**Product: standing desk converter for corner desks**

**Who and why**
Office workers at corner desks want to change between sitting and standing. The unit stands on their existing desk and raises monitors, keyboard and mouse together.

**Volume:** 5,000 a year.

**Size and fit**
- Goes into a 90-degree corner, with the user facing the corner. Its front edge stays within 1,200 mm of the corner at every height.
- Footprint on the desk: at most 600 mm wide and 650 mm deep.
- Folded, the monitor surface is at most 180 mm above the desk. It rises by at least 300 mm.
- Fore-and-aft shift while rising: at most 20 mm.
- Monitor surface at least 800 mm wide, for two monitors.
- Flat keyboard and mouse area at least 650 x 150 mm.
- Takes a monitor arm held by one M10 or 3/8 in bolt.
- Mass at most 25 kg.

**Loads**
- 11 kg of monitors and 2 kg on the keyboard surface, anywhere on each, without tipping or permanent bending.
- A hand leaning on the keyboard surface's front edge with 100 N does no damage.
- The monitor surface stays level within 1 degree.

**Use**
- One person moves it by hand, with no mains supply.
- At half load, raising or lowering takes at most 70 N in all.
- At least 10 heights, no more than 30 mm apart in the upper half of the rise.
- It locks by itself when let go, and moves only while both hands work the release.
- Release force 15 to 50 N a hand: light enough to hold, firm enough to ignore a brush.
- It stays shut when picked up by its monitor surface.

**Environment**
- Dry indoor office.

**Open**
- Construction, materials, processes and suppliers.

---

**What the brief comes down to**

I rate the top at 125 N (12.7 kg) and the tray at 23 N, above the 11 and 2 kg asked. The moving parts weigh an estimated 156 N. The hardest case for the lock is carrying the folded desk by its top: the base hangs from the lock while the counterbalance pushes to open it.

**1. Rising straight up in a corner**

Parallelogram arms swing as they rise. Even arms as long as the 650 mm footprint, lying flat when folded, shift by 650 − √(650² − 300²) = 73 mm over a 300 mm rise, against 20 mm allowed. I choose an X-frame on each side, with arms 530 and 500 mm between end pivots. The outer arm turns at the base's front and rolls under the top's rear. The inner arm turns under the top's front and rides on a ball slide in the base. Each hub is at mid-arm, so the top stays level. The unequal arms cost 9 mm of shift. A 20 mm hub tube joins both sides.

The height runs from 160 to 496 mm, a rise of 336 mm.

**2. Boards that suit the corner**

A plain 914 x 580 mm top, even with 60 mm corner radii, would put the tray's front edge 1,216 mm from the corner. Cutting back the rear corners brings that to 1,061 mm, or 1,070 mm with the shift. The top is 18 mm MDF and the tray 15 mm.

The tray is 776 x 240 mm, with its underside 110 mm below the top's. Folded, its underside is 32 mm above the desk and the feet are 49 mm high, so two rear notches let the feet in.

**3. A lift that stays even**

Folded, the roller moves only 0.129 mm per millimetre of height; at full height it moves 1.26 mm. Gas springs pulling the rollers would need about 1,550 N together to lift 200 N when folded, and would then lift 1,950 N at the top. Hub springs alone would need 16 N m a side at full height and 26 N m folded. That is less than half the spring rate, so more than twice the strip in each drum, wound by about 150 degrees before use.

I combine them: a spiral spring in each hub, 3 N m raised and 24 N m folded, and a damped 60 N gas spring along each upper rail.

- Folded: 48 N m × 0.0039 rad/mm + 120 N × 0.129 = about 203 N.
- Raised: 6 N m × 0.0063 rad/mm + 120 N × 1.26 = about 189 N.

**4. A lock beside the hands**

A lock on the base slide would need its release carried through the moving scissor. At the upper roller, everything stays under the top: paddle, link, and a hinged lock bar with 13 notches. The roller's axle ends in a nose that tapers by 7 degrees a side and wedges in a notch without play. Teeth overlap it by at least 4.5 mm. With the desk standing, either bar holds the lift, so both paddles must be squeezed.

Near the bottom, a 24 mm step would move the roller by less than 4 mm, too little for a 6.5 mm notch. The first steps are therefore 58, 38 and 32 mm; above 288 mm they are 24 mm, and the last is 16 mm.

When the desk is carried folded, (59 N of base + 200 N of lift) × 7.7 / 2 = 1.0 kN acts on each lock. At the rail's hinge ear this makes 9.5 N m in a 20 x 3 mm strip, or 317 MPa. S235 would yield. Even S355 yields only 12% higher, and an ear bent by a jerky lift could let the base drop. The upper rails are therefore S500MC, which yields 58% higher and still folds to a radius of one thickness; the lock bars are S355. The ear holds until the base pulls with 259 × 500/317 − 200 = 208 N, 3.5 times its weight. That counts on both locks. If one paddle is squeezed while the desk hangs, the other ear takes 2.0 kN, or 633 MPa, and yields. The ears must be made thicker or wider, to carry the base on one side alone.

**5. Carrying a leaning hand**

A folded 3 mm hanger holds the tray at its middle, clear of both feet. A 100 N hand at the front edge, with the tray and its load, puts 30 N m into the lower bend. The 92 mm wide sheet alone would see 218 MPa, with hardly any margin in S235. A welded knee, 76 mm wide and 3 mm thick, brings it to about 120 MPa.

**Making it at 5,000 a year**

- **Arms:** die-cast A380 with 3 mm walls and draft; drum, spring post and bosses are cast in. One outer and one inner shape serve both sides. Bores, threads and spring flanks are machined.
- **Rails, lock bars, hanger, knee, straps:** laser cut; all but the flat straps are folded. Bend radii equal the sheet thickness.
- **Lugs, brackets, links:** press tools, as small parts needed 10,000 times a year.
- **Crossbars and hub tube:** sawn from stock tube; the hub tube is turned at its ends.
- **Covers, hub caps, paddles:** injection moulded, in ABS and glass-filled nylon, with draft.
- **Boards:** routed, with round inside corners and blind pilot holes.
- **Axles and pins:** cold headed. **Rollers:** sintered and oiled.
- **Hub springs:** coiled soft, then hardened and tempered.
- **Bought:** gas springs, ball slides, plain bushes, clips, inserts, nuts, screws, pads.

Steel frames are powder coated after welding.

**Order of assembly**

1. Weld and coat the base and upper frames; fit brackets, bushes, pads and down stops.
2. Press the inner arms on the hub tube in one jig, cross drill and pin.
3. Grease and hook in the hub springs; add outer arms, circlips and caps.
4. Thread the covers over the arms and slide them up; screw up slides and base pivots in the open; lower and fasten the covers.
5. Fit the upper frame, straps, rollers and lock screws, then the gas springs at full height, where they are nearly extended.
6. Screw on the top and paddle brackets; fit and shim the lock bars; add return springs, paddles and links.
7. Screw on the tray; cycle under load.

**Check against the brief**

| Target | Verdict |
|---|---|
| Within 1,200 mm of the corner | Met: 1,070 mm |
| Footprint 600 x 650 mm | Met: 514 x 584 mm |
| Folded 180 mm, rise 300 mm | Met: 160 and 336 mm |
| Shift 20 mm | Met: 9 mm |
| Monitor surface 800 mm | Met: 914 mm |
| Flat tray area 650 x 150 mm | Met: about 169 mm deep between notches and front bevel |
| Monitor arm bolt | Met: 11 mm hole |
| Mass 25 kg | Met: 21.9 kg |
| No tipping | Met: loads at the side edges make about 33 N m; the desk's own weight resists with about 49 N m |
| No permanent bending; leaning hand | To be tested on the whole frame |
| Level within 1 degree | Level by geometry; roller play adds 0.07 degrees. To be tested under load |
| No mains supply | Met |
| 70 N at half load | To be tested: at half my rating, 156 + 74 − (189 to 203) = 27 to 41 N before friction, an estimated 62 N at most with it |
| 10 heights, 30 mm steps | Met: 13, and 24 mm |
| Self-locking, two-handed | Two-handed: met with the desk standing; open when it hangs, until the ears are stronger. Catching a moving top at the next notch: to be tested |
| Release 15 to 50 N | Missed, by estimate. With the desk standing: 53 N of spring × 28/90 = 16 N at first touch, and about 31 N at the stop; 39 N of spring would give only 12 N. The 53 N is unmeasured, and a touch at the paddle's tip needs only 53 × 28/110 = 13.5 N. If the folded desk is pulled up by its paddles, the nose's drag in its notch would add 38 N with both cranks 14 mm long, about 54 N in all. The lock bar's crank is therefore 18 mm: 38 × 14/18 + 16 = about 46 N at first touch, to be measured. The return spring adds about 7 N before the nose is out, which makes 53 N: missed. The spring's preload and rate, and the cranks, must be worked out again. The bar still clears the nose by 2 mm. The drag must stay, as it keeps the carried desk shut |
| Stays shut when carried | Open: to be tested at 1 kN a side, once the ears can also bear 2.0 kN on one side |
| Dry indoor office | Met: boards and frames are painted, most small steel parts plated, blackened or oiled |

**Weak spots**

- The lift cannot be adjusted. At full rated load the hands supply about 100 to 115 N before friction, and lowering the empty desk may take 80 N.
- The hub spring's rate depends on how its inner turn lies on the arbor and on the grease. The first springs must be measured.
- The damping fades as the scissor flattens. A fully loaded top let fall with both paddles held lands with an estimated 12 J; the rubber stops absorb about 1 J. The covers would be marked and the hub tube could bend, so the top must be guided down. That is no safeguard: a damper on each side, between base and top, must take the other 11 J at the end of the fall. Its stroke is to be worked out from a measured fall, as the 12 J is an estimate. Its return spring must be weak, since it makes lowering harder and adds to the 1 kN on each lock.

**Open points**

A safe landing for a falling top is missed: the model that follows still lacks the end dampers. They hold up its release, because someone could be hurt. So do the stronger hinge ears, which aren't in the model yet either, and the paddles' force.

design.py (build123d, millimetres) builds the pieces and their assembly, and ends with product, the parts list, where each made piece names the folder of its shop programs. Its other words: bodies: what moves as one, the first standing still; joins: how the copies of a body hold; joints: a tree, each at 0 in the pose drawn; after: joints that move first; holds_by: the pair that keeps a setting, or hand, or load; stops: copies that meet at the end of a range; loops: pins that close a linkage; springs: their two ends; order: each copy with the way it comes from, and how far; show: about six seconds of the product at work; bends: pressed aside as the other moves; carries: the load of its use; yearly: how many are made in a year; spec: the ratings, loads, sizes and flows of such a product; tolerances: datums, sizes and fits that matter, by piece. Part 1 of 2:

FILE: design.py
"""Corner standing desk converter: two X-frames with wound hub springs, damped gas springs and a step lock.

+x points to the user and y runs across the desk. Handed pieces are built for the right side (+y).
"""
from collections import namedtuple
from math import acos, asin, atan2, cos, degrees, hypot, radians, sin, sqrt, tan

from build123d import *


# Sheet steel; every bend has an inside radius of one thickness
THICK, THIN = 3, 2.5
M4_CLEAR, M5_CLEAR, M6_CLEAR = 4.5, 5.5, 6.6
TUBE, TUBE_WALL, TUBE_R = 20, 2, 3  # square tube of all crossbars

# Scissor
OUTER_HALF, INNER_HALF = 265, 250  # from the hub to each end pivot
BASE_PIVOT_X, BASE_PIVOT_Z = 263, 27
RISE = 193  # hub above the base pivots, as drawn
FOLDED_RISE, TOP_RISE = 33, 201  # 160 and 496 mm overall
LOCK_RISES = [FOLDED_RISE, 62, 81, *range(97, RISE + 1, 12), TOP_RISE]  # the lowest are as close as the teeth allow
OVER_TRAVEL, UNDER_TRAVEL = 0.5, 1.5  # of a roller past the highest and the lowest notch
PIVOT_DROP = 49  # upper pivots below the top's underside


def span(rise):
    """From a fixed pivot to the sliding one behind it."""
    return sqrt(OUTER_HALF**2 - rise**2) + sqrt(INNER_HALF**2 - rise**2)


def outer_angle(reach):
    """Slope of the outer arms at a given span."""
    return degrees(acos((reach**2 + OUTER_HALF**2 - INNER_HALF**2) / (2 * reach * OUTER_HALF)))


OUTER_ANGLE, INNER_ANGLE = degrees(asin(RISE / OUTER_HALF)), degrees(asin(RISE / INNER_HALF))
HUB_X, HUB_Z = BASE_PIVOT_X - sqrt(OUTER_HALF**2 - RISE**2), BASE_PIVOT_Z + RISE
TOP_PIVOT_X, TOP_PIVOT_Z = HUB_X + sqrt(INNER_HALF**2 - RISE**2), HUB_Z + RISE
CARRIAGE_X, ROLLER_X = BASE_PIVOT_X - span(RISE), TOP_PIVOT_X - span(RISE)
UNDERSIDE = TOP_PIVOT_Z + PIVOT_DROP
LOCK_XS = [TOP_PIVOT_X - span(rise) for rise in LOCK_RISES]
LOWEST = outer_angle(span(FOLDED_RISE)) - OUTER_ANGLE
HIGHEST = outer_angle(span(TOP_RISE) - OVER_TRAVEL) - OUTER_ANGLE

# Arms
OUTER_Y, INNER_Y = 233, 197  # their open sides
ARM_DEPTH, ARM_WALL, ARM_DRAFT, ARM_EDGE = 14, 3, 3, 2
ARM_ROOT_R, ARM_END_R, ARM_BLEND = 23, 17, 40
OUTER_HUB_R, INNER_HUB_R = 39, 41
RECESS_AT, RECESS_L, RECESS_W, RECESS_DEPTH = 136, 176, 26, 1.5
BOSS_D, LOCK_BOSS_D, BOSS_RIB, OUTER_BOSS_PROUD, INNER_BOSS_PROUD = 14, 17, 3, 1, 3
LOCK_SEAT_D, LOCK_SEAT_H = 19, 1.3  # on the outer face, for the lock screw
BLIND_TAP, BLIND_DRILL, M6_TAP_DRILL = 11.6, 13.5, 5
CORE_DRAFT, CAST_FILLET = 1.6, 0.8
DRUM_R, DRUM_H, DRUM_BORE_R, DRUM_DRAFT = 38.2, 35, 35.4, 1.2
HOOK_BOSS_R, HOOK_BOSS_W, HOOK_SLOT_R, HOOK_MOUTH_R = 49, 13, 46, 5
HOOK_SLOT_W, HOOK_DEPTH, HOOK_STOCK = 6, 29.75, 0.5  # the spring bears on milled, parallel flanks
COLLAR_D, COLLAR_L, CROSS_PIN_D, CROSS_PIN_L = 28, 11, 5, 28
ARBOR_D, ARBOR_RIB, ARBOR_RIB_R, POST_CAST_W, POST_W = 26, 5, 20.5, 9.6, 7
ARBOR_RIB_COUNT, ARBOR_RIB_PITCH = 5, 60  # with the post, evenly spaced all round
POCKET_D, POCKET_DEPTH = 45, 9
WINDOW_R, WINDOW_W, WINDOW_L = 19, 3, 10  # for the cap's legs
CAP_D, CAP_RIM, CAP_H = 49, 2, 3.4
LEG_T, LEG_W, BARB = 1.8, 8, 0.7

# Bushes, pivots and hub tube
Shank = namedtuple("Shank", "shoulder_d thread pitch length")
PLAY, CAST_PLAY, WELD_PLAY = 0.1, 0.25, 0.45  # at machined, cast and welded widths
HUB_BUSH = (16, 18, 17, 24, 1)  # bore, outside, length, flange, flange thickness
PIVOT_BUSH, STRAP_BUSH, GUIDE_BUSH = (10, 12, 4, 18, 1), (16, 18, 4, 24, 1), (8, 10, 10, 15, 1)
PIVOT_SCREW, SHOULDER_L = Shank(shoulder_d=9.95, thread=6, pitch=1, length=10), 5.7
PIVOT_HEAD_D, PIVOT_HEAD_H, SOCKET_AF, SOCKET_DEPTH = 14, 5, 5, 3
LOCK_SCREW, AXLE_L = Shank(shoulder_d=15.95, thread=8, pitch=1.25, length=14), 10.4
LOCK_HEAD_D, LOCK_HEAD_H, LOCK_HEAD_AF, LOCK_RIM_H = 22, 4, 19, 1
NOSE_D, NOSE_L, WEDGE = 5, 7.5, 7  # the nose tapers by 7 degrees a side
HUB_TUBE_D, HUB_TUBE_WALL, HUB_TUBE_END = 20, 4, 243.5
SEAT_D, SEAT_FROM, JOURNAL_D = 16.04, 167, 15.95  # the inner arm is pressed on the seat
CIRCLIP_GROOVE_D, CIRCLIP_GROOVE_W, CIRCLIP_T = 15.2, 1.1, 1  # DIN 471 for a 16 shaft
ROLLER_D, ROLLER_BORE, ROLLER_L, ROLLER_FLANGE_D, ROLLER_FLANGE_T = 20, 16.05, 6, 26, 1.5
PIN_D, PIN_HOLE, PIN_HEAD_D, PIN_HEAD_H, PIN_GRIP, PIN_L = 5, 5.2, 8, 1.8, 7.8, 10.6  # thrust never reaches the clips
CLIP_GROOVE_D, CLIP_GROOVE_W, CLIP_T, CLIP_D = 4, 0.75, 0.7, 9  # DIN 6799 size 4
OUTER_FACE_Y = OUTER_Y + ARM_DEPTH
POCKET_FLOOR_Y = OUTER_FACE_Y - POCKET_DEPTH
ARBOR_TIP_Y = INNER_Y + ARM_WALL + CAST_PLAY + HUB_BUSH[4]
CIRCLIP_Y = POCKET_FLOOR_Y + HUB_BUSH[4] + CAST_PLAY
JOURNAL_FROM = INNER_Y + ARM_WALL
LOCK_SEAT_Y = OUTER_FACE_Y + LOCK_SEAT_H
CROSS_PIN_Y = INNER_Y - COLLAR_L / 2
OUTER_SEAT_Y, INNER_SEAT_Y = OUTER_Y - OUTER_BOSS_PROUD, INNER_Y - INNER_BOSS_PROUD
BRACKET_Y, LUG_Y = OUTER_SEAT_Y - WELD_PLAY - PIVOT_BUSH[4], INNER_SEAT_Y - WELD_PLAY - PIVOT_BUSH[4]

# Hub spring, greased: 3 N m at full height and 24 N m folded. With the gas springs, the pair lifts about 200 N at every height
STRIP_T, STRIP_W, SPRING_Y = 2.4, 28, 202.5
COIL_R, COIL_PITCH, COIL_TURNS, INNER_BEND_R, OUTER_BEND_R = 23, 3, 3, 3.6, 4.8
INNER_TANG_R, OUTER_TANG_R, SPRING_PRELOAD = 13.5, 43, 30  # preload in degrees

# Gas spring 8/18: it lies along the upper rail and draws the roller forward by a strap
GAS_FORCE, GAS_L, GAS_STROKE, GAS_TUBE_D, GAS_TUBE_L, GAS_ROD_D = 60, 485, 200, 18, 242, 8
GAS_BALL_D, GAS_RISE, GAS_SOCKET_D, GAS_END, GAS_THREAD_L = 10, 11, 16, 20, 12.5  # M6 ball studs
GAS_X, GAS_DROP = -291, 18  # the rear stud
STRAP_L, STRAP_W, STRAP_EYE_R, STRAP_HOLE = 273, 18, 14, 6.2
STRAP_Y, STRAP_ANGLE = LOCK_SEAT_Y + PLAY, degrees(asin((PIVOT_DROP - GAS_DROP) / STRAP_L))
STRAP_REACH = STRAP_L * cos(radians(STRAP_ANGLE))
GUIDE_X, GAS_Z = ROLLER_X + STRAP_REACH, UNDERSIDE - GAS_DROP
GUIDE_NUT_L, GUIDE_NUT_THREAD = 15, 12
STUD_NUT, STUD_NUT_HOLE = (6, 10, 5), 7  # DIN 928: thread, across, high

# Base
FOOT_L, FOOT_IN, FOOT_OUT, FOOT_H, FOOT_NOSE_R = 584, 170, 257, 49, 16
COVER_WALL, COVER_GAP, COVER_DRAFT, COVER_EDGE = 2.5, 1.5, 1, 2
TROUGH_IN, TROUGH_OUT = 185, 253.5
SCALLOP_R, SCALLOP_Z, SCALLOP_BLEND = 45, 56.5, 12
RAMP_END, RAMP_LOW = 215, 23  # each ramp starts at the top and falls to the middle
FRONT_SLOT, REAR_SLOT = (20, 274, 228, 250), (-277, -24, 192, 218)  # x from, x to, y from, y to
COVER_BOSSES, COVER_BOSS_D, COVER_PILOT = [(110, 205), (-110, 236)], 8, 3.3
WALL_SCREW_X, WALL_SCREW_Z, WALL_HOLE, WALL_SEAT_Y = -14, 39, 5.8, TROUGH_IN + 0.3  # the head seats on the drafted wall
WALL_RIB, WALL_RIB_PITCH, WALL_RIB_Z = 1.6, 8.4, 33  # carry that screw's pull to its nut
STOP_X, STOP_Y, STOP_L, STOP_W, STOP_H, STOP_SLOPE = 85, 239, 40, 18, 21, 6  # the folded outer arm squeezes it by 0.3
PAD_D, PAD_H, PADS = 20, 5, [(-270, 200), (-60, 200), (STOP_X, STOP_Y), (274, STOP_Y), (225, 188)]
FLOOR_Z = PAD_H + THIN
BASE_RAIL_L, BASE_RAIL_OUT, BASE_RAIL_NOSE_R = 576, 252, 13
BASE_RAIL_TOP = FOOT_H - COVER_WALL - WELD_PLAY
BASE_BAR_XS, BASE_BAR_Z, VENT_D = (-254, -67), 23, 4
SLIDE_FROM, SLIDE_L, SLIDE_H, SLIDE_DEPTH, SLIDE_T = -282, 250, 35, 9.5, 2
SLIDE_SCREW_XS = (-273, -201, -114, -38)
CARRIAGE_BACK, CARRIAGE_FRONT, BALL_D, ACCESS_D = 28, 12, 4, 16
KEY_HOLE_X, KEY_HOLE_D = BASE_PIVOT_X - span(LOCK_RISES[2]), 7  # reaches the rear pivot screw at the third notch
CAGE_FROM, CAGE_BALLS, CAGE_PITCH = -190, 14, 10
TAPPED_D, TAPPED_H = 6.5, 4  # the track's M4 collars
BRACKET_W, BRACKET_FOOT, BRACKET_SCREW_DX, BRACKET_SCREW_Y = 36, 34, 10, 207
NUT_AF, NUT_H, NUT_HOLE = 9, 4.2, 6  # DIN 928 M5

# Top and tray
TOP_W, TOP_T, TOP_FRONT, TOP_REAR = 914, 18, 270, -310
TOP_SHOULDER_X, TOP_REAR_W = -121, 510
TOP_FRONT_R, TOP_SHOULDER_R, TOP_REAR_R = 64, 40, 60
TOP_NOTCH_W, TOP_NOTCH_DEPTH, NOTCH_R = 150, 22, 8
MONITOR_HOLE_D, MONITOR_HOLE_X = 11, -264  # passes the M10 or 3/8 in bolt of a monitor arm
TRAY_W, TRAY_T, TRAY_REAR, TRAY_FRONT, TRAY_DROP = 776, 15, 244, 484, 110
TRAY_FRONT_R, TRAY_REAR_R, TRAY_NOTCH = 80, 4, (165, 266, 45)  # y from, y to, depth
BOARD_EDGE = 2
BEVEL_W, BEVEL_ANGLE, BEVEL_END_R, TOP_BEVEL_L, TRAY_BEVEL_L = 24, 22, 65, 530, 504
INSERT_D, INSERT_L, INSERT_PILOT, TOP_PILOT_DEPTH, TRAY_PILOT_DEPTH = 12, 10, 9, 14, 12

# Upper frame; heights count from the top's underside
LUG_W, LUG_IN, LUG_CORNER_R = 33, 172, 10
RAIL_FRONT = round(TOP_PIVOT_X - LUG_W / 2, 1)
RAIL_REAR, RAIL_TAIL, RAIL_Y = -285, GAS_X - 11, STRAP_Y + STUD_NUT[2]  # the tail carries the gas spring's nut
RAIL_SHALLOW, RAIL_DEEP, RAIL_DEEP_TO, RAIL_SLOPE = 30, 67, -64, 20
RAIL_SCREW_XS, RAIL_SCREW_Y = (LOCK_XS[3], -40, 145), 267  # a key reaches the rear one through a notch
SLOT_PLAY = 0.4
RAIL_SLOT = (LOCK_XS[0] - UNDER_TRAVEL, LOCK_XS[-1] + OVER_TRAVEL - SLOT_PLAY / 2)  # the roller meets the front end
GUIDE_SLOT = (RAIL_SLOT[0] + STRAP_REACH, RAIL_SLOT[1] + STRAP_REACH + 1)
RAIL_SLOTS = [(RAIL_SLOT, PIVOT_DROP, ROLLER_D + SLOT_PLAY), (GUIDE_SLOT, GAS_DROP, GUIDE_BUSH[1] + SLOT_PLAY)]
TOP_BAR_X, TOP_BAR_SCREW_Y = RAIL_FRONT - TUBE / 2, 140
SLEEVE_D, SLEEVE_BORE, SLEEVE_HOLE = 10, 6.4, 10.5  # keep the screws from crushing the crossbar

# Lock: 1 kN a side when the folded desk is carried by its top
HINGE_Y, HINGE_DROP, CRANK, EAR_R, EAR_W, SIDE_GAP = 271.5, 11, 14, 6.5, 20, 0.5
LOCK_CRANK = 18  # on the lock bar; longer than the paddle's, so that a loaded nose pulls out more lightly
SHIM_D, SHIM_T, END_FLOAT = 10, 0.5, 0.1  # DIN 988 rings, picked at assembly to leave this float
RAIL_OUT, LOCK_Y = HINGE_Y + EAR_W / 2, HINGE_Y + 12
LOCK_REAR, LOCK_FRONT = RAIL_REAR + THICK + SHIM_T + END_FLOAT / 2, RAIL_FRONT - THICK - SHIM_T - END_FLOAT / 2
LOCK_TAB_R, LOCK_TOP, LOCK_SHALLOW = 6, 8, 40
LOCK_FLANGE_IN, LOCK_FLANGE_BACK, LOCK_RELIEF_R = 270, 14, 1.4
NOSE_Y = LOCK_SEAT_Y + AXLE_L + LOCK_HEAD_H + NOSE_L
NOTCH_BITE, NOTCH_SPARE, NOTCH_RAMP, NOTCH_PLAY = 6, 1.5, 1.5, 0.02  # each tooth falls by the ramp toward the notch behind it
COMB_FROM, COMB_TO = LOCK_XS[0] - 10, LOCK_XS[-1] + 12
LINK_X, LINK_W, LINK_EYE_R = LOCK_FRONT + SIDE_GAP, 8, 6
PADDLE_Y, PADDLE_W, PADDLE_FROM, PADDLE_REACH, PADDLE_R = 342, 86, 40, 110, 36
PADDLE_T, PADDLE_DROP, PADDLE_HEEL = 3.2, 21, 9  # drop: its upper face below the pivot
CHEEK_X, CHEEK_T, CHEEK_TO = 32, 3.4, 64  # plain cheeks carry the hinge and the link
RIB_COUNT, RIB_PITCH, RIB_FROM, RIB_TO = 9, 8, 46, 68
PADDLE_X = LINK_X - SIDE_GAP - CHEEK_T / 2 - CHEEK_X
PADDLE_BRACKET_L, PADDLE_SCREW_DX = 2 * (CHEEK_X - CHEEK_T / 2 - SIDE_GAP), 13
PADDLE_SWING = degrees(atan2(PADDLE_DROP, PADDLE_REACH) + asin(HINGE_DROP / hypot(PADDLE_DROP, PADDLE_REACH)))
RETURN_AT, RETURN_D, RETURN_WIRE, RETURN_FREE = 28, 12, 1.4, 55  # presses with 53 N as fitted
RETURN_POCKET_D, RETURN_POCKET_DEPTH, SPIGOT_D, SPIGOT_H = 16, 8, 8.4, 6
RETURN_FITTED = RETURN_POCKET_DEPTH + HINGE_DROP + PADDLE_DROP

# Tray hanger
HANGER_X, HANGER_W, GUSSET_BOTTOM, GUSSET_TOE, GUSSET_HEEL, GUSSET_RIM = 238, 104, 104, (228, -88), (176, -16), 14
TAB_FROM, TAB_TO, TAB_W = 176, RAIL_FRONT - TUBE - CAST_PLAY, 29
TAB_SCREW = ((TAB_FROM + TAB_TO) / 2, HANGER_W / 2 + 19)
SHELF_FROM, SHELF_TO, SHELF_W, SHELF_R = 256, 390, 240, 10
KNEE_W, KNEE_L, KNEE_H = 76, 100, 56  # stays 26 mm above the desk when folded
TRAY_SCREWS = [(x, side * 100) for x in (276, 370) for side in (-1, 1)]

SIDES = (-1, 1)
RAIL_SCREWS = [(x, side * RAIL_SCREW_Y) for side in SIDES for x in RAIL_SCREW_XS]
PADDLE_SCREWS = [(PADDLE_X + dx * PADDLE_SCREW_DX, side * PADDLE_Y) for side in SIDES for dx in SIDES]
TAB_SCREWS = [(TAB_SCREW[0], side * TAB_SCREW[1]) for side in SIDES]
BAR_SCREWS = [(TOP_BAR_X, side * TOP_BAR_SCREW_Y) for side in SIDES]
TOP_INSERTS = RAIL_SCREWS + PADDLE_SCREWS + TAB_SCREWS + BAR_SCREWS
RETURN_SEATS = [(PADDLE_X, side * (PADDLE_Y + RETURN_AT)) for side in SIDES]

UP = (Align.CENTER, Align.CENTER, Align.MIN)
DOWN = (Align.CENTER, Align.CENTER, Align.MAX)


def at_x(x):
    """Sketch plane with y and z as its axes; it extrudes to +x."""
    return Plane.YZ.offset(x)


def at_y(y):
    """Sketch plane with x and z as its axes; it extrudes to -y."""
    return Plane.XZ.offset(-y)


def downward(z):
    return Plane((0, 0, z), x_dir=(1, 0, 0), z_dir=(0, 0, -1))


def outline(corners):
    """A face from corners (u, v) or (u, v, radius)."""
    with BuildSketch(mode=Mode.PRIVATE) as shape:
        with BuildLine():
            Polyline(*[corner[:2] for corner in corners], close=True)
        make_face()
        for u, v, radius in (corner for corner in corners if len(corner) == 3):
            fillet(shape.vertices().sort_by_distance((u, v, 0))[0], radius)
    return shape.sketch


def box_corners(u0, u1, v0, v1, *radius):
    return [(u0, v0, *radius), (u1, v0, *radius), (u1, v1, *radius), (u0, v1, *radius)]


def angle_section(u, v, du, dv, t):
    """Section of a right-angle bend: outer corner at (u, v), legs du and dv long."""
    tu, tv = t * du / abs(du), t * dv / abs(dv)
    return outline([(u, v, 2 * t), (u + du, v), (u + du, v + tv), (u + tu, v + tv, t), (u + tu, v + dv), (u, v + dv)])


def bend_section(u, v, su, sv, t):
    """Section of the bend alone: outer corner at (u, v), opening toward the signs su and sv."""
    with BuildSketch(mode=Mode.PRIVATE) as bend:
        with Locations((u + 2 * t * su, v + 2 * t * sv)):
            Circle(2 * t)
            Circle(t, mode=Mode.SUBTRACT)
        with Locations((u + t * su, v + t * sv)):
            Rectangle(2 * t, 2 * t, mode=Mode.INTERSECT)
    return bend.sketch


def drafted(shape, z_from, z_to, angle):
    """A prism of one face, whose walls close in by the draft angle from z_from to z_to."""
    pull = Vector(0, 0, z_to - z_from).normalized()
    with BuildPart(mode=Mode.PRIVATE) as prism:
        extrude(Pos(0, 0, z_from) * shape, amount=abs(z_to - z_from), dir=pull)
        walls = [face for face in prism.faces() if abs(face.normal_at().Z) < 0.5]
        draft(walls, Plane((0, 0, z_from), z_dir=pull), angle)
    return prism.part


def left_hand(piece):
    return mirror(piece, Plane.XZ)


# ---------------------------------------------------------------- boards

TOP_CORNERS = [(TOP_FRONT, TOP_W / 2, TOP_FRONT_R), (TOP_SHOULDER_X, TOP_W / 2, TOP_SHOULDER_R),
               (TOP_REAR, TOP_REAR_W / 2, TOP_REAR_R), (TOP_REAR, TOP_NOTCH_W / 2, NOTCH_R),
               (TOP_REAR + TOP_NOTCH_DEPTH, TOP_NOTCH_W / 2, NOTCH_R)]
TRAY_CORNERS = [(TRAY_FRONT, TRAY_W / 2, TRAY_FRONT_R), (TRAY_REAR, TRAY_W / 2, TRAY_REAR_R),
                (TRAY_REAR, TRAY_NOTCH[1], TRAY_REAR_R), (TRAY_REAR + TRAY_NOTCH[2], TRAY_NOTCH[1], NOTCH_R),
                (TRAY_REAR + TRAY_NOTCH[2], TRAY_NOTCH[0], NOTCH_R), (TRAY_REAR, TRAY_NOTCH[0], TRAY_REAR_R)]


def both_halves(corners):
    return corners + [(u, -v, *radius) for u, v, *radius in reversed(corners)]


def board(corners, thickness, bevel_length, inserts, pilot_depth):
    """A board with eased edges, a wrist bevel and pilot holes in its underside (z = 0)."""
    bevel = drafted(SlotCenterToCenter(bevel_length, 2 * BEVEL_END_R, rotation=90), thickness, 0, 90 - BEVEL_ANGLE)
    with BuildPart() as part:
        with BuildSketch():
            add(outline(both_halves(corners)))
        extrude(amount=thickness)
        fillet(part.edges().filter_by(Plane.XY), BOARD_EDGE)
        with Locations((corners[0][0] - BEVEL_W + BEVEL_END_R, 0)):
            add(bevel, mode=Mode.SUBTRACT)
        with Locations(*inserts):
            Cylinder(INSERT_PILOT / 2, pilot_depth, align=UP, mode=Mode.SUBTRACT)
    return part.part


def make_top():
    blank = board(TOP_CORNERS, TOP_T, TOP_BEVEL_L, TOP_INSERTS, TOP_PILOT_DEPTH)
    with BuildPart() as top:
        add(blank)
        with Locations((MONITOR_HOLE_X, 0)):
            Cylinder(MONITOR_HOLE_D / 2, TOP_T, align=UP, mode=Mode.SUBTRACT)
        with Locations(*RETURN_SEATS):
            Cylinder(RETURN_POCKET_D / 2, RETURN_POCKET_DEPTH, align=UP, mode=Mode.SUBTRACT)
    return top.part


def make_tray():
    return board(TRAY_CORNERS, TRAY_T, TRAY_BEVEL_L, TRAY_SCREWS, TRAY_PILOT_DEPTH)

# ---------------------------------------------------------------- scissor

def arm_outline(half, hub_r, inset=0):
    """Two tapering limbs, blended into the hub."""
    lean = asin((ARM_ROOT_R - ARM_END_R) / half)
    end_r = ARM_END_R - inset
    tip = (half + end_r * sin(lean), end_r * cos(lean))
    root = (ARM_ROOT_R - inset) / cos(lean)
    with BuildSketch(mode=Mode.PRIVATE) as shape:
        with BuildLine():
            Line((0, root), tip)
            ThreePointArc(tip, (half + end_r, 0), (tip[0], -tip[1]))
            Line((tip[0], -tip[1]), (0, -root))
            mirror(about=Plane.YZ)
        make_face()
        Circle(hub_r - inset)
        fillet([v for v in shape.vertices() if abs(v.X) < hub_r and abs(v.Y) > 1], ARM_BLEND + inset)
    return shape.sketch

def arm_shell(half, hub_r, channel, boss_proud, boss_ds):
    """A drafted shell, open at z = 0, with two long recesses and a ribbed boss at each end."""
    ceiling = ARM_DEPTH - ARM_WALL
    rib = drafted(Rectangle(BOSS_RIB, 2 * ARM_END_R - ARM_WALL), ceiling, 2, ARM_DRAFT)
    bosses = [drafted(Circle(size / 2), ceiling, -boss_proud, ARM_DRAFT) for size in boss_ds]
    with BuildPart() as shell:
        add(drafted(arm_outline(half, hub_r), 0, ARM_DEPTH, ARM_DRAFT))
        fillet(shell.faces().sort_by(Axis.Z)[-1].edges(), ARM_EDGE)
        with BuildPart(mode=Mode.SUBTRACT) as hollow:
            add([drafted(face, 0, ceiling, ARM_DRAFT) for face in channel.faces()])
            fillet(hollow.edges().group_by(Axis.Z)[-1], CAST_FILLET)
        for end, boss in zip(SIDES, bosses):
            for z, grow, mode in ((ceiling, 2, Mode.ADD), (ARM_DEPTH, 0, Mode.SUBTRACT)):
                for step in (0, RECESS_DEPTH):
                    with BuildSketch(Plane.XY.offset(z - step)), Locations((end * RECESS_AT, 0)):
                        Ellipse((RECESS_L + grow) / 2 - step, (RECESS_W + grow) / 2 - step)
                loft(mode=mode)
            with Locations((end * half, 0)):
                add(rib)
                add(boss)
        roots = [e for e in shell.edges().filter_by(Plane.XY) if abs(e.center().Z - ceiling) < 0.01 and e.geom_type == GeomType.CIRCLE
                 and round(2 * e.radius, 2) in boss_ds]
        fillet(roots, CAST_FILLET)
    return shell.part


def cap_windows():
    floor = ARM_DEPTH - POCKET_DEPTH
    return [drafted(outline(box_corners(-WINDOW_L / 2, WINDOW_L / 2, y - WINDOW_W / 2, y + WINDOW_W / 2)), floor - ARM_WALL, floor, -ARM_DRAFT)
            for y in (-WINDOW_R, WINDOW_R)]


def root_edges(part, z, reach):
    """The edges at a height within reach of the hub's axis, where a wall meets a floor."""
    return [e for e in part.edges().filter_by(Plane.XY) if abs(e.center().Z - z) < 0.01 and hypot((e @ 0.5).X, (e @ 0.5).Y) < reach]


def outer_arm_casting():
    """+x runs to the base pivot. In the drum, a post on the arbor hooks the spring and five ribs keep its inner turn round."""
    floor = ARM_DEPTH - POCKET_DEPTH
    shell = arm_shell(OUTER_HALF, OUTER_HUB_R, arm_outline(OUTER_HALF, OUTER_HUB_R, ARM_WALL), OUTER_BOSS_PROUD, (LOCK_BOSS_D, BOSS_D))
    dish = drafted(Circle(POCKET_D / 2 + ARM_WALL), ARM_DEPTH - ARM_WALL, floor - ARM_WALL, ARM_DRAFT)
    pocket = drafted(Circle(POCKET_D / 2), ARM_DEPTH, floor, ARM_DRAFT)
    seat = drafted(Circle(LOCK_SEAT_D / 2), ARM_DEPTH, ARM_DEPTH + LOCK_SEAT_H, 30)
    with BuildSketch() as arbor:
        Circle(ARBOR_D / 2)
        with PolarLocations(ARBOR_RIB_R / 2, ARBOR_RIB_COUNT, ARBOR_RIB_PITCH, ARBOR_RIB_COUNT * ARBOR_RIB_PITCH):
            SlotOverall(ARBOR_RIB_R, ARBOR_RIB)
        with Locations((ARBOR_RIB_R / 2, 0)):
            SlotOverall(ARBOR_RIB_R, POST_CAST_W)
    with BuildPart() as arm:
        add([shell, dish])
        add(pocket, mode=Mode.SUBTRACT)
        fillet(root_edges(arm, floor, POCKET_D) + root_edges(arm, ARM_DEPTH - ARM_WALL, POCKET_D / 2 + 2 * ARM_WALL), CAST_FILLET)
        add(drafted(arbor.sketch, floor - ARM_WALL, ARBOR_TIP_Y - OUTER_Y, CORE_DRAFT))
        add(cap_windows(), mode=Mode.SUBTRACT)
        with Locations((-OUTER_HALF, 0)):
            add(seat)
    return arm.part


def make_outer_arm():
    casting = outer_arm_casting()
    with BuildPart() as arm:
        add(casting)
        Hole(HUB_BUSH[1] / 2)
        for end, screw in zip(SIDES, (LOCK_SCREW, PIVOT_SCREW)):
            with Locations((end * OUTER_HALF, 0)):
                Hole(screw.thread / 2)
        with BuildSketch(Plane.XY.offset(ARBOR_TIP_Y - OUTER_Y)), Locations((ARBOR_D, 0)), GridLocations(0, POST_W + HOOK_SLOT_W, 1, 2):
            SlotCenterToCenter(ARBOR_D, HOOK_SLOT_W)
        extrude(amount=HOOK_DEPTH, mode=Mode.SUBTRACT)
    return arm.part


def drum_outline(radius, reach, width, blend):
    """A circle with a round-ended tongue toward -x."""
    with BuildSketch(mode=Mode.PRIVATE) as shape:
        Circle(radius)
        with Locations((-reach / 2, 0)):
            SlotOverall(reach, width)
        fillet([v for v in shape.vertices() if -radius < v.X < 0], blend)
    return shape.sketch


def inner_arm_casting():
    """+x runs to the top pivot; the drum holds the spring and the collar sits on the hub tube."""
    with BuildSketch() as channel:
        add(arm_outline(INNER_HALF, INNER_HUB_R, ARM_WALL))
        Circle(INNER_HUB_R - ARM_WALL + 0.5, mode=Mode.SUBTRACT)
        Rectangle(HOOK_BOSS_R, HOOK_BOSS_W - 2, align=(Align.MAX, Align.CENTER), mode=Mode.SUBTRACT)
        sharp = [v for v in channel.vertices() if 1 < abs(v.Y) and hypot(v.X, v.Y) < HOOK_BOSS_R + 1]
        fillet(sharp, 1.8)
    shell = arm_shell(INNER_HALF, INNER_HUB_R, channel.sketch, INNER_BOSS_PROUD, (BOSS_D, BOSS_D))
    collar = drafted(Circle(COLLAR_D / 2), 0, -COLLAR_L, CORE_DRAFT)
    room = drum_outline(DRUM_BORE_R, HOOK_SLOT_R - HOOK_STOCK, HOOK_SLOT_W - 2 * HOOK_STOCK, HOOK_MOUTH_R)
    with BuildPart() as arm:
        add(shell)
        add(drafted(drum_outline(DRUM_R, HOOK_BOSS_R, HOOK_BOSS_W, 2), ARM_DEPTH, DRUM_H, DRUM_DRAFT))
        add(drafted(room, DRUM_H, ARM_WALL, CORE_DRAFT), mode=Mode.SUBTRACT)
        add(collar)
        fillet(root_edges(arm, ARM_WALL, HOOK_SLOT_R) + root_edges(arm, 0, COLLAR_D), CAST_FILLET)
    return arm.part


def make_inner_arm():
    casting = inner_arm_casting()
    with BuildPart() as arm:
        add(casting)
        Hole(HUB_BUSH[0] / 2)
        with Locations((0, 0, -COLLAR_L / 2)):
            Cylinder(CROSS_PIN_D / 2, COLLAR_D, rotation=(90, 0, 0), mode=Mode.SUBTRACT)
        with Locations((-INNER_HALF, 0)):
            Hole(PIVOT_SCREW.thread / 2)
        with Locations((INNER_HALF, 0, -INNER_BOSS_PROUD)):
            Cylinder(PIVOT_SCREW.thread / 2, BLIND_TAP, align=UP, mode=Mode.SUBTRACT)
            Cylinder(M6_TAP_DRILL / 2, BLIND_DRILL, align=UP, mode=Mode.SUBTRACT)
        with BuildSketch(Plane.XY.offset(DRUM_H)), Locations((-HOOK_SLOT_R / 2, 0)):
            SlotOverall(HOOK_SLOT_R, HOOK_SLOT_W)
        extrude(amount=-HOOK_DEPTH, mode=Mode.SUBTRACT)
    return arm.part


def spring_path():
    """The strip from the arbor outward: start, heading, inner tang, arcs (radius, turn), outer tang. Each tang lies on its flank."""
    last_r = COIL_R + COIL_TURNS * COIL_PITCH
    inner_side, outer_side = (POST_W + STRIP_T) / 2, (HOOK_SLOT_W - STRIP_T) / 2
    inner_lead = asin((INNER_BEND_R - inner_side) / (COIL_R - INNER_BEND_R))
    outer_lead = asin((OUTER_BEND_R + outer_side) / (last_r + OUTER_BEND_R))
    rest = 360 - OUTER_ANGLE - INNER_ANGLE - degrees(inner_lead + outer_lead)
    halves = [(COIL_R + k * COIL_PITCH / 2, -180) for k in range(1, 2 * COIL_TURNS)]
    arcs = [(INNER_BEND_R, -90 - degrees(inner_lead)), (COIL_R, -rest / 2), *halves,
            (last_r, -rest / 2), (OUTER_BEND_R, 90 - degrees(outer_lead))]
    start, heading = (Vector(*v).rotate(Axis.Z, -OUTER_ANGLE) for v in ((INNER_TANG_R, inner_side), (1, 0)))
    inner_tang = (COIL_R - INNER_BEND_R) * cos(inner_lead) - INNER_TANG_R
    outer_tang = OUTER_TANG_R - (last_r + OUTER_BEND_R) * cos(outer_lead)
    return start, heading, inner_tang, arcs, outer_tang


def make_hub_spring():
    start, heading, inner_tang, arcs, outer_tang = spring_path()
    with BuildPart() as spring:
        with BuildSketch():
            with BuildLine():
                piece = Line(start, start + heading * inner_tang)
                for radius, turn in arcs:
                    piece = JernArc(piece @ 1, piece % 1, radius, turn)
                Line(piece @ 1, piece @ 1 + (piece % 1) * outer_tang)
            trace(line_width=STRIP_T)
        extrude(amount=STRIP_W, dir=(0, 0, 1))
    return spring.part


def make_hub_tube():
    """Along z; its cross holes lie along y. The seat runs on inward, so that the folded tube clears the base cover by 3 mm."""
    r, bore, seat, journal = HUB_TUBE_D / 2, HUB_TUBE_D / 2 - HUB_TUBE_WALL, SEAT_D / 2, JOURNAL_D / 2
    groove, groove_end = CIRCLIP_GROOVE_D / 2, CIRCLIP_Y + CIRCLIP_GROOVE_W
    half = [(r, SEAT_FROM - 2), (seat, SEAT_FROM), (seat, JOURNAL_FROM - 1), (journal, JOURNAL_FROM),
            (journal, CIRCLIP_Y), (groove, CIRCLIP_Y), (groove, groove_end), (journal, groove_end),
            (journal, HUB_TUBE_END - 0.5), (journal - 0.5, HUB_TUBE_END), (bore, HUB_TUBE_END)]
    with BuildPart() as tube:
        with BuildSketch(Plane.XZ):
            add(outline(both_halves(half)))
        revolve(axis=Axis.Z)
        with Locations((0, 0, CROSS_PIN_Y), (0, 0, -CROSS_PIN_Y)):
            Cylinder(CROSS_PIN_D / 2, 2 * HUB_TUBE_D, rotation=(90, 0, 0), mode=Mode.SUBTRACT)
    return tube.part


CAP_LEG_OUT = WINDOW_R + WINDOW_W / 2 - PLAY
CAP_CATCH = POCKET_DEPTH + ARM_WALL + CAST_PLAY


def make_hub_cap():
    """A low dome on two barbed legs."""
    tip = CAP_CATCH + 2.4
    with BuildPart() as cap:
        with BuildSketch(Plane.XZ):
            with BuildLine():
                Polyline((0, CAP_H), (0, 0), (CAP_D / 2, 0), (CAP_D / 2 - 0.2, CAP_RIM))
                TangentArc((0, CAP_H), (CAP_D / 2 - 0.2, CAP_RIM), tangent=(1, 0))
            make_face()
        revolve(axis=Axis.Z)
        with BuildPart(mode=Mode.PRIVATE) as leg:
            with BuildSketch(at_x(-LEG_W / 2)):
                add(outline([(CAP_LEG_OUT, 0), (CAP_LEG_OUT, -CAP_CATCH), (CAP_LEG_OUT + BARB, -CAP_CATCH),
                             (CAP_LEG_OUT + BARB, -CAP_CATCH - 0.4), (CAP_LEG_OUT - 0.3, -tip),
                             (CAP_LEG_OUT - LEG_T + 0.5, -tip), (CAP_LEG_OUT - LEG_T, 0)]))
            extrude(amount=LEG_W, dir=(1, 0, 0))
            add(drafted(outline(box_corners(-LEG_W / 2, LEG_W / 2, 0, CAP_D)), 0, -tip, 1), mode=Mode.INTERSECT)
        with PolarLocations(0, 2):
            add(leg.part)
    return cap.part


def rolling_d(size):
    """The blank under a rolled thread, left as a neck where the thread runs out."""
    return size.thread - 0.65 * size.pitch


def shank(size, shoulder_l):
    """The shoulder seats on z = 0; the thread points down and is set with thread lock."""
    with BuildPart(mode=Mode.PRIVATE) as screw:
        Cylinder(size.shoulder_d / 2, shoulder_l, align=UP)
        Cylinder(rolling_d(size) / 2, size.pitch, align=DOWN)
        with Locations((0, 0, -size.pitch)):
            Cylinder(size.thread / 2, size.length - size.pitch, align=DOWN)
        chamfer(screw.edges().group_by(Axis.Z)[0], 0.6 * size.pitch)
    return screw.part


def make_pivot_screw():
    with BuildPart() as screw:
        add(shank(PIVOT_SCREW, SHOULDER_L))
        with Locations((0, 0, SHOULDER_L)):
            Cylinder(PIVOT_HEAD_D / 2, PIVOT_HEAD_H, align=UP)
        chamfer(screw.edges().group_by(Axis.Z)[-1], 0.5)
        with BuildSketch(Plane.XY.offset(SHOULDER_L + PIVOT_HEAD_H)):
            RegularPolygon(SOCKET_AF / 2, 6, major_radius=False)
        extrude(amount=-SOCKET_DEPTH, mode=Mode.SUBTRACT)
    return screw.part


def nose_r(back):
    """Radius of the lock screw's nose at a distance from its tip."""
    return NOSE_D / 2 + back * tan(radians(WEDGE))


def make_lock_screw():
    """The axle of strap and roller; its square-ended, tapered nose wedges in the lock bar's notches."""
    with BuildPart() as screw:
        add(shank(LOCK_SCREW, AXLE_L))
        with Locations((0, 0, AXLE_L)):
            Cylinder(LOCK_HEAD_D / 2, LOCK_RIM_H, align=UP)
        with BuildSketch(Plane.XY.offset(AXLE_L)):
            RegularPolygon(LOCK_HEAD_AF / 2, 6, major_radius=False)
        extrude(amount=LOCK_HEAD_H)
        with Locations((0, 0, AXLE_L + LOCK_HEAD_H)):
            Cone(nose_r(NOSE_L), nose_r(0), NOSE_L, align=UP)
    return screw.part


def make_roller():
    """The flange lies on z = 0."""
    with BuildPart() as roller:
        Cylinder(ROLLER_FLANGE_D / 2, ROLLER_FLANGE_T, align=UP)
        Cylinder(ROLLER_D / 2, ROLLER_L, align=UP)
        fillet(roller.edges().filter_by(GeomType.CIRCLE).group_by(SortBy.RADIUS)[0].sort_by(Axis.Z)[0], 0.3)
        Hole(ROLLER_BORE / 2)
    return roller.part


def make_strap():
    """From the lock screw at the origin to the gas spring's front stud."""
    with BuildPart() as strap:
        with BuildSketch() as shape:
            SlotCenterPoint((STRAP_L / 2, 0), (STRAP_L, 0), STRAP_W)
            Circle(STRAP_EYE_R)
            fillet([v for v in shape.vertices() if 0 < v.X < STRAP_EYE_R and abs(v.Y) > 1], STRAP_EYE_R)
        extrude(amount=THICK)
        Hole(STRAP_BUSH[1] / 2)
        with Locations((STRAP_L, 0)):
            Hole(STRAP_HOLE / 2)
    return strap.part


# ---------------------------------------------------------------- base

def cover_block(inset):
    """The cover's outside (inset 0) or its room (inset by one wall; open toward the rail)."""
    with BuildPart(mode=Mode.PRIVATE) as block:
        plan = outline(box_corners(inset - FOOT_L / 2, FOOT_L / 2 - inset, FOOT_IN - inset, FOOT_OUT - inset))
        add(drafted(plan, COVER_GAP, FOOT_H - inset, COVER_DRAFT))
        fillet(block.edges().group_by(Axis.Z)[-1].sort_by(Axis.X)[-1], FOOT_NOSE_R - inset)
        add(cover_dip(scallop_profile(inset), TROUGH_IN - inset, FOOT_OUT + 5), mode=Mode.SUBTRACT)
        if not inset:
            side = block.faces().filter_by(lambda f: f.normal_at().Y > 0.9).sort_by(Axis.Y)[-1]
            fillet([e for e in side.edges() if e.center().Z > 2 * COVER_GAP], COVER_EDGE)
        out = FOOT_OUT + 5 if inset else TROUGH_OUT
        add(cover_dip(ramp_profile(1, inset), TROUGH_IN - inset, out), mode=Mode.SUBTRACT)
        add(cover_dip(ramp_profile(-1, inset), REAR_SLOT[2] + 8, out), mode=Mode.SUBTRACT)
    return block.part


def scallop_profile(inset):
    with BuildSketch(mode=Mode.PRIVATE) as shape:
        with Locations((0, SCALLOP_Z)):
            Circle(SCALLOP_R + inset)
        with Locations((0, FOOT_H - inset)):
            Rectangle(4 * SCALLOP_R, 2 * SCALLOP_R, align=(Align.CENTER, Align.MIN))
        fillet([v for v in shape.vertices() if abs(v.X) < 1.5 * SCALLOP_R and abs(v.Y - FOOT_H + inset) < PLAY], SCALLOP_BLEND - inset)
    return shape.sketch


def ramp_profile(way, inset):
    return outline([(0, RAMP_LOW - inset), (way * RAMP_END, FOOT_H - inset), (way * RAMP_END, FOOT_H + 1), (0, FOOT_H + 1)])


def cover_dip(profile, y_from, y_to):
    """A side profile between two drafted walls."""
    with BuildPart(mode=Mode.PRIVATE) as dip:
        with BuildSketch(at_y(y_to)):
            add(profile)
        extrude(amount=y_to - y_from, dir=(0, -1, 0))
        add(drafted(outline(box_corners(-FOOT_L / 2, FOOT_L / 2, y_from, y_to)), FOOT_H + 1, 0, COVER_DRAFT), mode=Mode.INTERSECT)
    return dip.part


def make_base_cover():
    """Right hand: slots for both arms, ramps that clear them when folded and a scallop for the hub."""
    rib = drafted(outline(box_corners(-WALL_RIB / 2, WALL_RIB / 2, FOOT_IN + THIN + NUT_H, TROUGH_IN - 1)), FOOT_H - COVER_WALL, WALL_RIB_Z, 0.6)
    with BuildPart() as cover:
        add(cover_block(0))
        add(cover_block(COVER_WALL), mode=Mode.SUBTRACT)
        for slot in (FRONT_SLOT, REAR_SLOT):
            add(drafted(outline(box_corners(*slot)), FOOT_H, FLOOR_Z, 2), mode=Mode.SUBTRACT)
        for x, y in COVER_BOSSES:
            under_ramp = RAMP_LOW + (FOOT_H - RAMP_LOW) * abs(x) / RAMP_END - COVER_WALL
            with Locations((x, y, FLOOR_Z)):
                Cone(COVER_BOSS_D / 2, COVER_BOSS_D / 2 + 0.3, under_ramp + 1 - FLOOR_Z, align=UP)
                Cone(COVER_PILOT / 2, COVER_PILOT / 2 - 0.25, under_ramp - FLOOR_Z, align=UP, mode=Mode.SUBTRACT)
        with Locations((WALL_SCREW_X, 0)), GridLocations(WALL_RIB_PITCH, 0, 2, 1):
            add(rib)
        with BuildSketch(at_y(TROUGH_IN + 1)), Locations((WALL_SCREW_X, WALL_SCREW_Z)):
            Circle(WALL_HOLE / 2)
        extrude(amount=2 * COVER_WALL, mode=Mode.SUBTRACT)
    return cover.part


BRACKET_SCREWS = [(BASE_PIVOT_X + way * BRACKET_SCREW_DX, BRACKET_SCREW_Y) for way in SIDES]


def make_base_rail():
    """Right hand: an angle whose upright closes the cover and carries the slide."""
    end = BASE_RAIL_L / 2
    with BuildPart() as rail:
        with BuildSketch(at_x(-end)):
            add(angle_section(FOOT_IN, PAD_H, BASE_RAIL_OUT - FOOT_IN, BASE_RAIL_TOP - PAD_H, THIN))
        extrude(amount=BASE_RAIL_L, dir=(1, 0, 0))
        fillet(rail.edges().filter_by(Axis.Y).group_by(Axis.Z)[-1].sort_by(Axis.X)[-1], BASE_RAIL_NOSE_R)
        with Locations(at_y(FOOT_IN)), Locations(*[(x, BASE_PIVOT_Z) for x in SLIDE_SCREW_XS]):
            Hole(M4_CLEAR / 2)
        with Locations(at_y(FOOT_IN)), Locations((WALL_SCREW_X, WALL_SCREW_Z)):
            Hole(NUT_HOLE / 2)
        with Locations(at_y(FOOT_IN)), Locations((KEY_HOLE_X, BASE_PIVOT_Z)):
            Hole(KEY_HOLE_D / 2)
        with Locations(*COVER_BOSSES):
            Hole(M5_CLEAR / 2)
        with Locations(*BRACKET_SCREWS):
            Hole(M5_CLEAR / 2)
    return rail.part


def make_down_stop():
    """A rubber block in the cover's front slot; the outer arm folds onto its sloping top."""
    fall = STOP_L / 2 * tan(radians(STOP_SLOPE))
    with BuildPart() as stop:
        with BuildSketch(Plane.XZ):
            add(outline([(-STOP_L / 2, 0), (STOP_L / 2, 0), (STOP_L / 2, STOP_H - fall), (-STOP_L / 2, STOP_H + fall)]))
        extrude(amount=STOP_W / 2, both=True)
    return stop.part


def square_tube(length):
    """Along y."""
    with BuildPart() as tube:
        with BuildSketch(Plane.XZ):
            RectangleRounded(TUBE, TUBE, TUBE_R)
            offset(amount=-TUBE_WALL, mode=Mode.SUBTRACT)
        extrude(amount=length / 2, both=True)
    return tube.part


def make_base_crossbar():
    with BuildPart() as bar:
        add(square_tube(2 * FOOT_IN))
        Cylinder(VENT_D / 2, TUBE, align=DOWN, mode=Mode.SUBTRACT)  # vent for welding
    return bar.part


BRACKET_H = BASE_PIVOT_Z - FLOOR_Z + 13

def make_pivot_bracket():
    """Stands on z = 0 with its upright's outer face on y = 0."""
    with BuildPart() as bracket:
        with BuildSketch(at_x(-BRACKET_W / 2)):
            add(angle_section(0, 0, -BRACKET_FOOT, BRACKET_H, THICK))
        extrude(amount=BRACKET_W, dir=(1, 0, 0))
        fillet(bracket.edges().filter_by(Axis.Y).group_by(Axis.Z)[-1], LUG_CORNER_R)
        fillet(bracket.edges().filter_by(Axis.Z).group_by(Axis.Y)[0], THICK)
        with Locations(at_y(0)), Locations((0, BASE_PIVOT_Z - FLOOR_Z)):
            Hole(PIVOT_BUSH[1] / 2)
        with Locations(*[(x - BASE_PIVOT_X, y - BRACKET_Y) for x, y in BRACKET_SCREWS]):
            Hole(NUT_HOLE / 2)
    return bracket.part


# ---------------------------------------------------------------- upper frame, z = 0 at the top's underside

RAIL_WEB = [(RAIL_REAR, -2 * THICK), (RAIL_TAIL, -3 * THICK, 4), (RAIL_TAIL, -RAIL_SHALLOW, 10), (RAIL_REAR - 6, -RAIL_DEEP, 10),
            (RAIL_DEEP_TO, -RAIL_DEEP, 10), (RAIL_DEEP_TO + RAIL_SLOPE, -RAIL_SHALLOW, 10), (RAIL_FRONT - TUBE, -RAIL_SHALLOW, 10),
            (RAIL_FRONT, -TUBE - 4, 2), (RAIL_FRONT, -2 * THICK)]
RELIEF = 2  # how far a relief reaches past its bend


def ear(y):
    """A tab that hangs from a bend, round the hinge pin."""
    with BuildSketch(mode=Mode.PRIVATE) as shape:
        drop = HINGE_DROP + EAR_R
        add(outline([(y - EAR_W / 2, -2 * THICK), (y - EAR_W / 2, -drop, EAR_R), (y + EAR_W / 2, -drop, EAR_R), (y + EAR_W / 2, -2 * THICK)]))
        with Locations((y, -HINGE_DROP)):
            Circle(PIN_HOLE / 2, mode=Mode.SUBTRACT)
    return shape.sketch


def eared_strip(x0, x1, y):
    """A strip under the top with an ear bent down at each end."""
    with BuildPart(mode=Mode.PRIVATE) as strip:
        with Locations(((x0 + x1) / 2, y)):
            Box(x1 - x0 - 4 * THICK, EAR_W, THICK, align=DOWN)
        for x, way in ((x0, 1), (x1, -1)):
            with BuildSketch(at_y(y)):
                add(bend_section(x, 0, way, -1, THICK))
            extrude(amount=EAR_W / 2, both=True)
            with BuildSketch(at_x(x)):
                add(ear(y))
            extrude(amount=THICK, dir=(way, 0, 0))
    return strip.part


def make_upper_rail():
    """Right hand: a web with slots for the roller and the strap's guide, and a flange with the lock bar's hinge ears."""
    with BuildPart() as rail:
        add(eared_strip(RAIL_REAR, RAIL_FRONT, HINGE_Y))
        with BuildSketch(Plane.XY.offset(-THICK)):
            back = 2 * THICK + RELIEF
            add(outline(box_corners(RAIL_REAR + back, RAIL_FRONT - back, RAIL_Y + 2 * THICK, RAIL_OUT)))
        extrude(amount=THICK)
        with BuildSketch(at_x(RAIL_REAR)):
            add(bend_section(RAIL_Y, 0, 1, -1, THICK))
        extrude(amount=RAIL_FRONT - RAIL_REAR, dir=(1, 0, 0))
        with BuildSketch(at_y(RAIL_Y)):
            add(outline(RAIL_WEB))
            for ends, drop, width in RAIL_SLOTS:
                SlotCenterPoint((sum(ends) / 2, -drop), (ends[1], -drop), width, mode=Mode.SUBTRACT)
            with Locations((GAS_X, -GAS_DROP)):
                Circle(STUD_NUT_HOLE / 2, mode=Mode.SUBTRACT)
        extrude(amount=THICK, dir=(0, 1, 0))
        with Locations(*[(x, RAIL_SCREW_Y) for x in RAIL_SCREW_XS]):
            Hole(M6_CLEAR / 2)
    return rail.part


def make_top_crossbar():
    with BuildPart() as bar:
        add(square_tube(2 * RAIL_Y))
        with Locations(*[(0, y) for _, y in BAR_SCREWS]):
            Hole(M6_CLEAR / 2)
            Cylinder(SLEEVE_HOLE / 2, TUBE, align=UP, mode=Mode.SUBTRACT)
    return bar.part


LUG_EAR_R = LUG_W / 2 - 2 * THIN


def make_pivot_lug():
    """A channel with its web's outer face on y = 0."""
    with BuildPart() as lug:
        with BuildSketch(at_y(0)):
            Rectangle(2 * LUG_EAR_R, PIVOT_DROP, align=(Align.CENTER, Align.MAX))
            with Locations((0, -PIVOT_DROP)):
                Circle(LUG_EAR_R)
                Circle(PIVOT_BUSH[1] / 2, mode=Mode.SUBTRACT)
        extrude(amount=THIN)
        for way in SIDES:
            with BuildSketch():
                add(bend_section(way * LUG_W / 2, 0, -way, -1, THIN))
            extrude(amount=PIVOT_DROP, dir=(0, 0, -1))
            with BuildSketch(at_x(way * LUG_W / 2)):
                toe = LUG_IN - LUG_Y
                add(outline([(-2 * THIN, 0), (toe, 0, 2), (toe, -PIVOT_DROP, LUG_CORNER_R), (-2 * THIN, -PIVOT_DROP)]))
            extrude(amount=THIN, dir=(-way, 0, 0))
    return lug.part


LOCK_FLANGE = (LOCK_REAR + LOCK_FLANGE_BACK, LOCK_FRONT - LOCK_FLANGE_BACK)
LOCK_ROOT_Y, COMB_Z = LOCK_Y - 2 * THICK, -PIVOT_DROP - THICK / 2  # where the bends end; the comb's underside
LOCK_TAB = [(LOCK_ROOT_Y, -LOCK_TOP), (HINGE_Y + 2, LOCK_TAB_R - HINGE_DROP), (HINGE_Y - LOCK_TAB_R, LOCK_TAB_R - HINGE_DROP, LOCK_TAB_R),
            (HINGE_Y - LOCK_TAB_R, -LOCK_SHALLOW, LOCK_TAB_R), (LOCK_ROOT_Y, -LOCK_SHALLOW)]


def lock_web():
    """The web's corners in x and z: its lower edge, and its upper edge at the rear and at the front."""
    rear, front = LOCK_REAR + 2 * THICK, LOCK_FRONT - 2 * THICK
    root, foot = -LOCK_TOP - 2 * THICK, COMB_Z + 2 * THICK
    lower = [(rear, -LOCK_SHALLOW), (COMB_FROM, foot), (COMB_TO, foot), (COMB_TO + RAIL_SLOPE, -LOCK_SHALLOW, 10), (front, -LOCK_SHALLOW)]
    notches = [[(x, -LOCK_TOP), (edge - way * THICK, -LOCK_TOP), (edge - way * THICK, root - RELIEF, LOCK_RELIEF_R),
                (edge, root - RELIEF, LOCK_RELIEF_R), (edge, root)]
               for x, edge, way in ((rear, LOCK_FLANGE[0], 1), (front, LOCK_FLANGE[1], -1))]
    return lower, *notches


def comb_edge():
    """The toothed edge in x and y. A sinking top's nose runs down each ramp and meets the taller rear flank square on."""
    flanks = [(-1, NOTCH_BITE), (-1, -NOTCH_SPARE, 1), (1, -NOTCH_SPARE, 1), (1, NOTCH_BITE - NOTCH_RAMP)]
    teeth = [(x + way * (nose_r(back) + NOTCH_PLAY), NOSE_Y - back, *radius) for x in LOCK_XS for way, back, *radius in flanks]
    return [(COMB_FROM, teeth[0][1], 1), *teeth, (COMB_TO, teeth[-1][1], 1)]


def make_lock_bar():
    """Right hand: a hinged channel whose lower flange is a comb for the lock screw's nose; its end tabs thrust on the rail's ears."""
    lower, rear_notch, front_notch = lock_web()
    with BuildPart() as bar:
        with BuildSketch(at_y(LOCK_Y)):
            add(outline(lower + front_notch + rear_notch[::-1]))
        extrude(amount=THICK, dir=(0, -1, 0))
        with BuildSketch(at_x(LOCK_FLANGE[0])):
            add(bend_section(LOCK_Y, -LOCK_TOP, -1, -1, THICK))
            add(outline(box_corners(LOCK_FLANGE_IN, LOCK_ROOT_Y, -LOCK_TOP - THICK, -LOCK_TOP)))
        extrude(amount=LOCK_FLANGE[1] - LOCK_FLANGE[0], dir=(1, 0, 0))
        with BuildSketch(at_x(COMB_FROM)):
            add(bend_section(LOCK_Y, COMB_Z, -1, 1, THICK))
        extrude(amount=COMB_TO - COMB_FROM, dir=(1, 0, 0))
        with BuildSketch(Plane.XY.offset(COMB_Z)):
            add(outline(comb_edge() + [(COMB_TO, LOCK_ROOT_Y), (COMB_FROM, LOCK_ROOT_Y)]))
        extrude(amount=THICK, dir=(0, 0, 1))
        for x, way, drops in ((LOCK_REAR, 1, [HINGE_DROP]), (LOCK_FRONT, -1, [HINGE_DROP, HINGE_DROP + LOCK_CRANK])):
            with BuildSketch(Plane.XY.offset(-LOCK_SHALLOW)):
                add(bend_section(x, LOCK_Y, way, -1, THICK))
            extrude(amount=LOCK_SHALLOW - LOCK_TOP, dir=(0, 0, 1))
            with BuildSketch(at_x(x)):
                add(outline(LOCK_TAB))
                with Locations(*[(HINGE_Y, -drop) for drop in drops]):
                    Circle(PIN_HOLE / 2, mode=Mode.SUBTRACT)
            extrude(amount=THICK, dir=(way, 0, 0))
    return bar.part


LINK_L = hypot(PADDLE_Y - HINGE_Y, LOCK_CRANK - CRANK)
LINK_ANGLE = degrees(asin((LOCK_CRANK - CRANK) / LINK_L))  # it falls toward the lock bar


def make_link():
    with BuildPart() as link:
        with BuildSketch() as shape:
            Rectangle(LINK_L, LINK_W)
            with GridLocations(LINK_L, 0, 2, 1):
                Circle(LINK_EYE_R)
            fillet([v for v in shape.vertices() if abs(v.Y) > 1], THICK)
            with GridLocations(LINK_L, 0, 2, 1):
                Circle(PIN_HOLE / 2, mode=Mode.SUBTRACT)
        extrude(amount=THICK)
    return link.part


def make_paddle_bracket():
    with BuildPart() as bracket:
        add(eared_strip(-PADDLE_BRACKET_L / 2, PADDLE_BRACKET_L / 2, 0))
        with GridLocations(2 * PADDLE_SCREW_DX, 0, 2, 1):
            Hole(M6_CLEAR / 2)
    return bracket.part
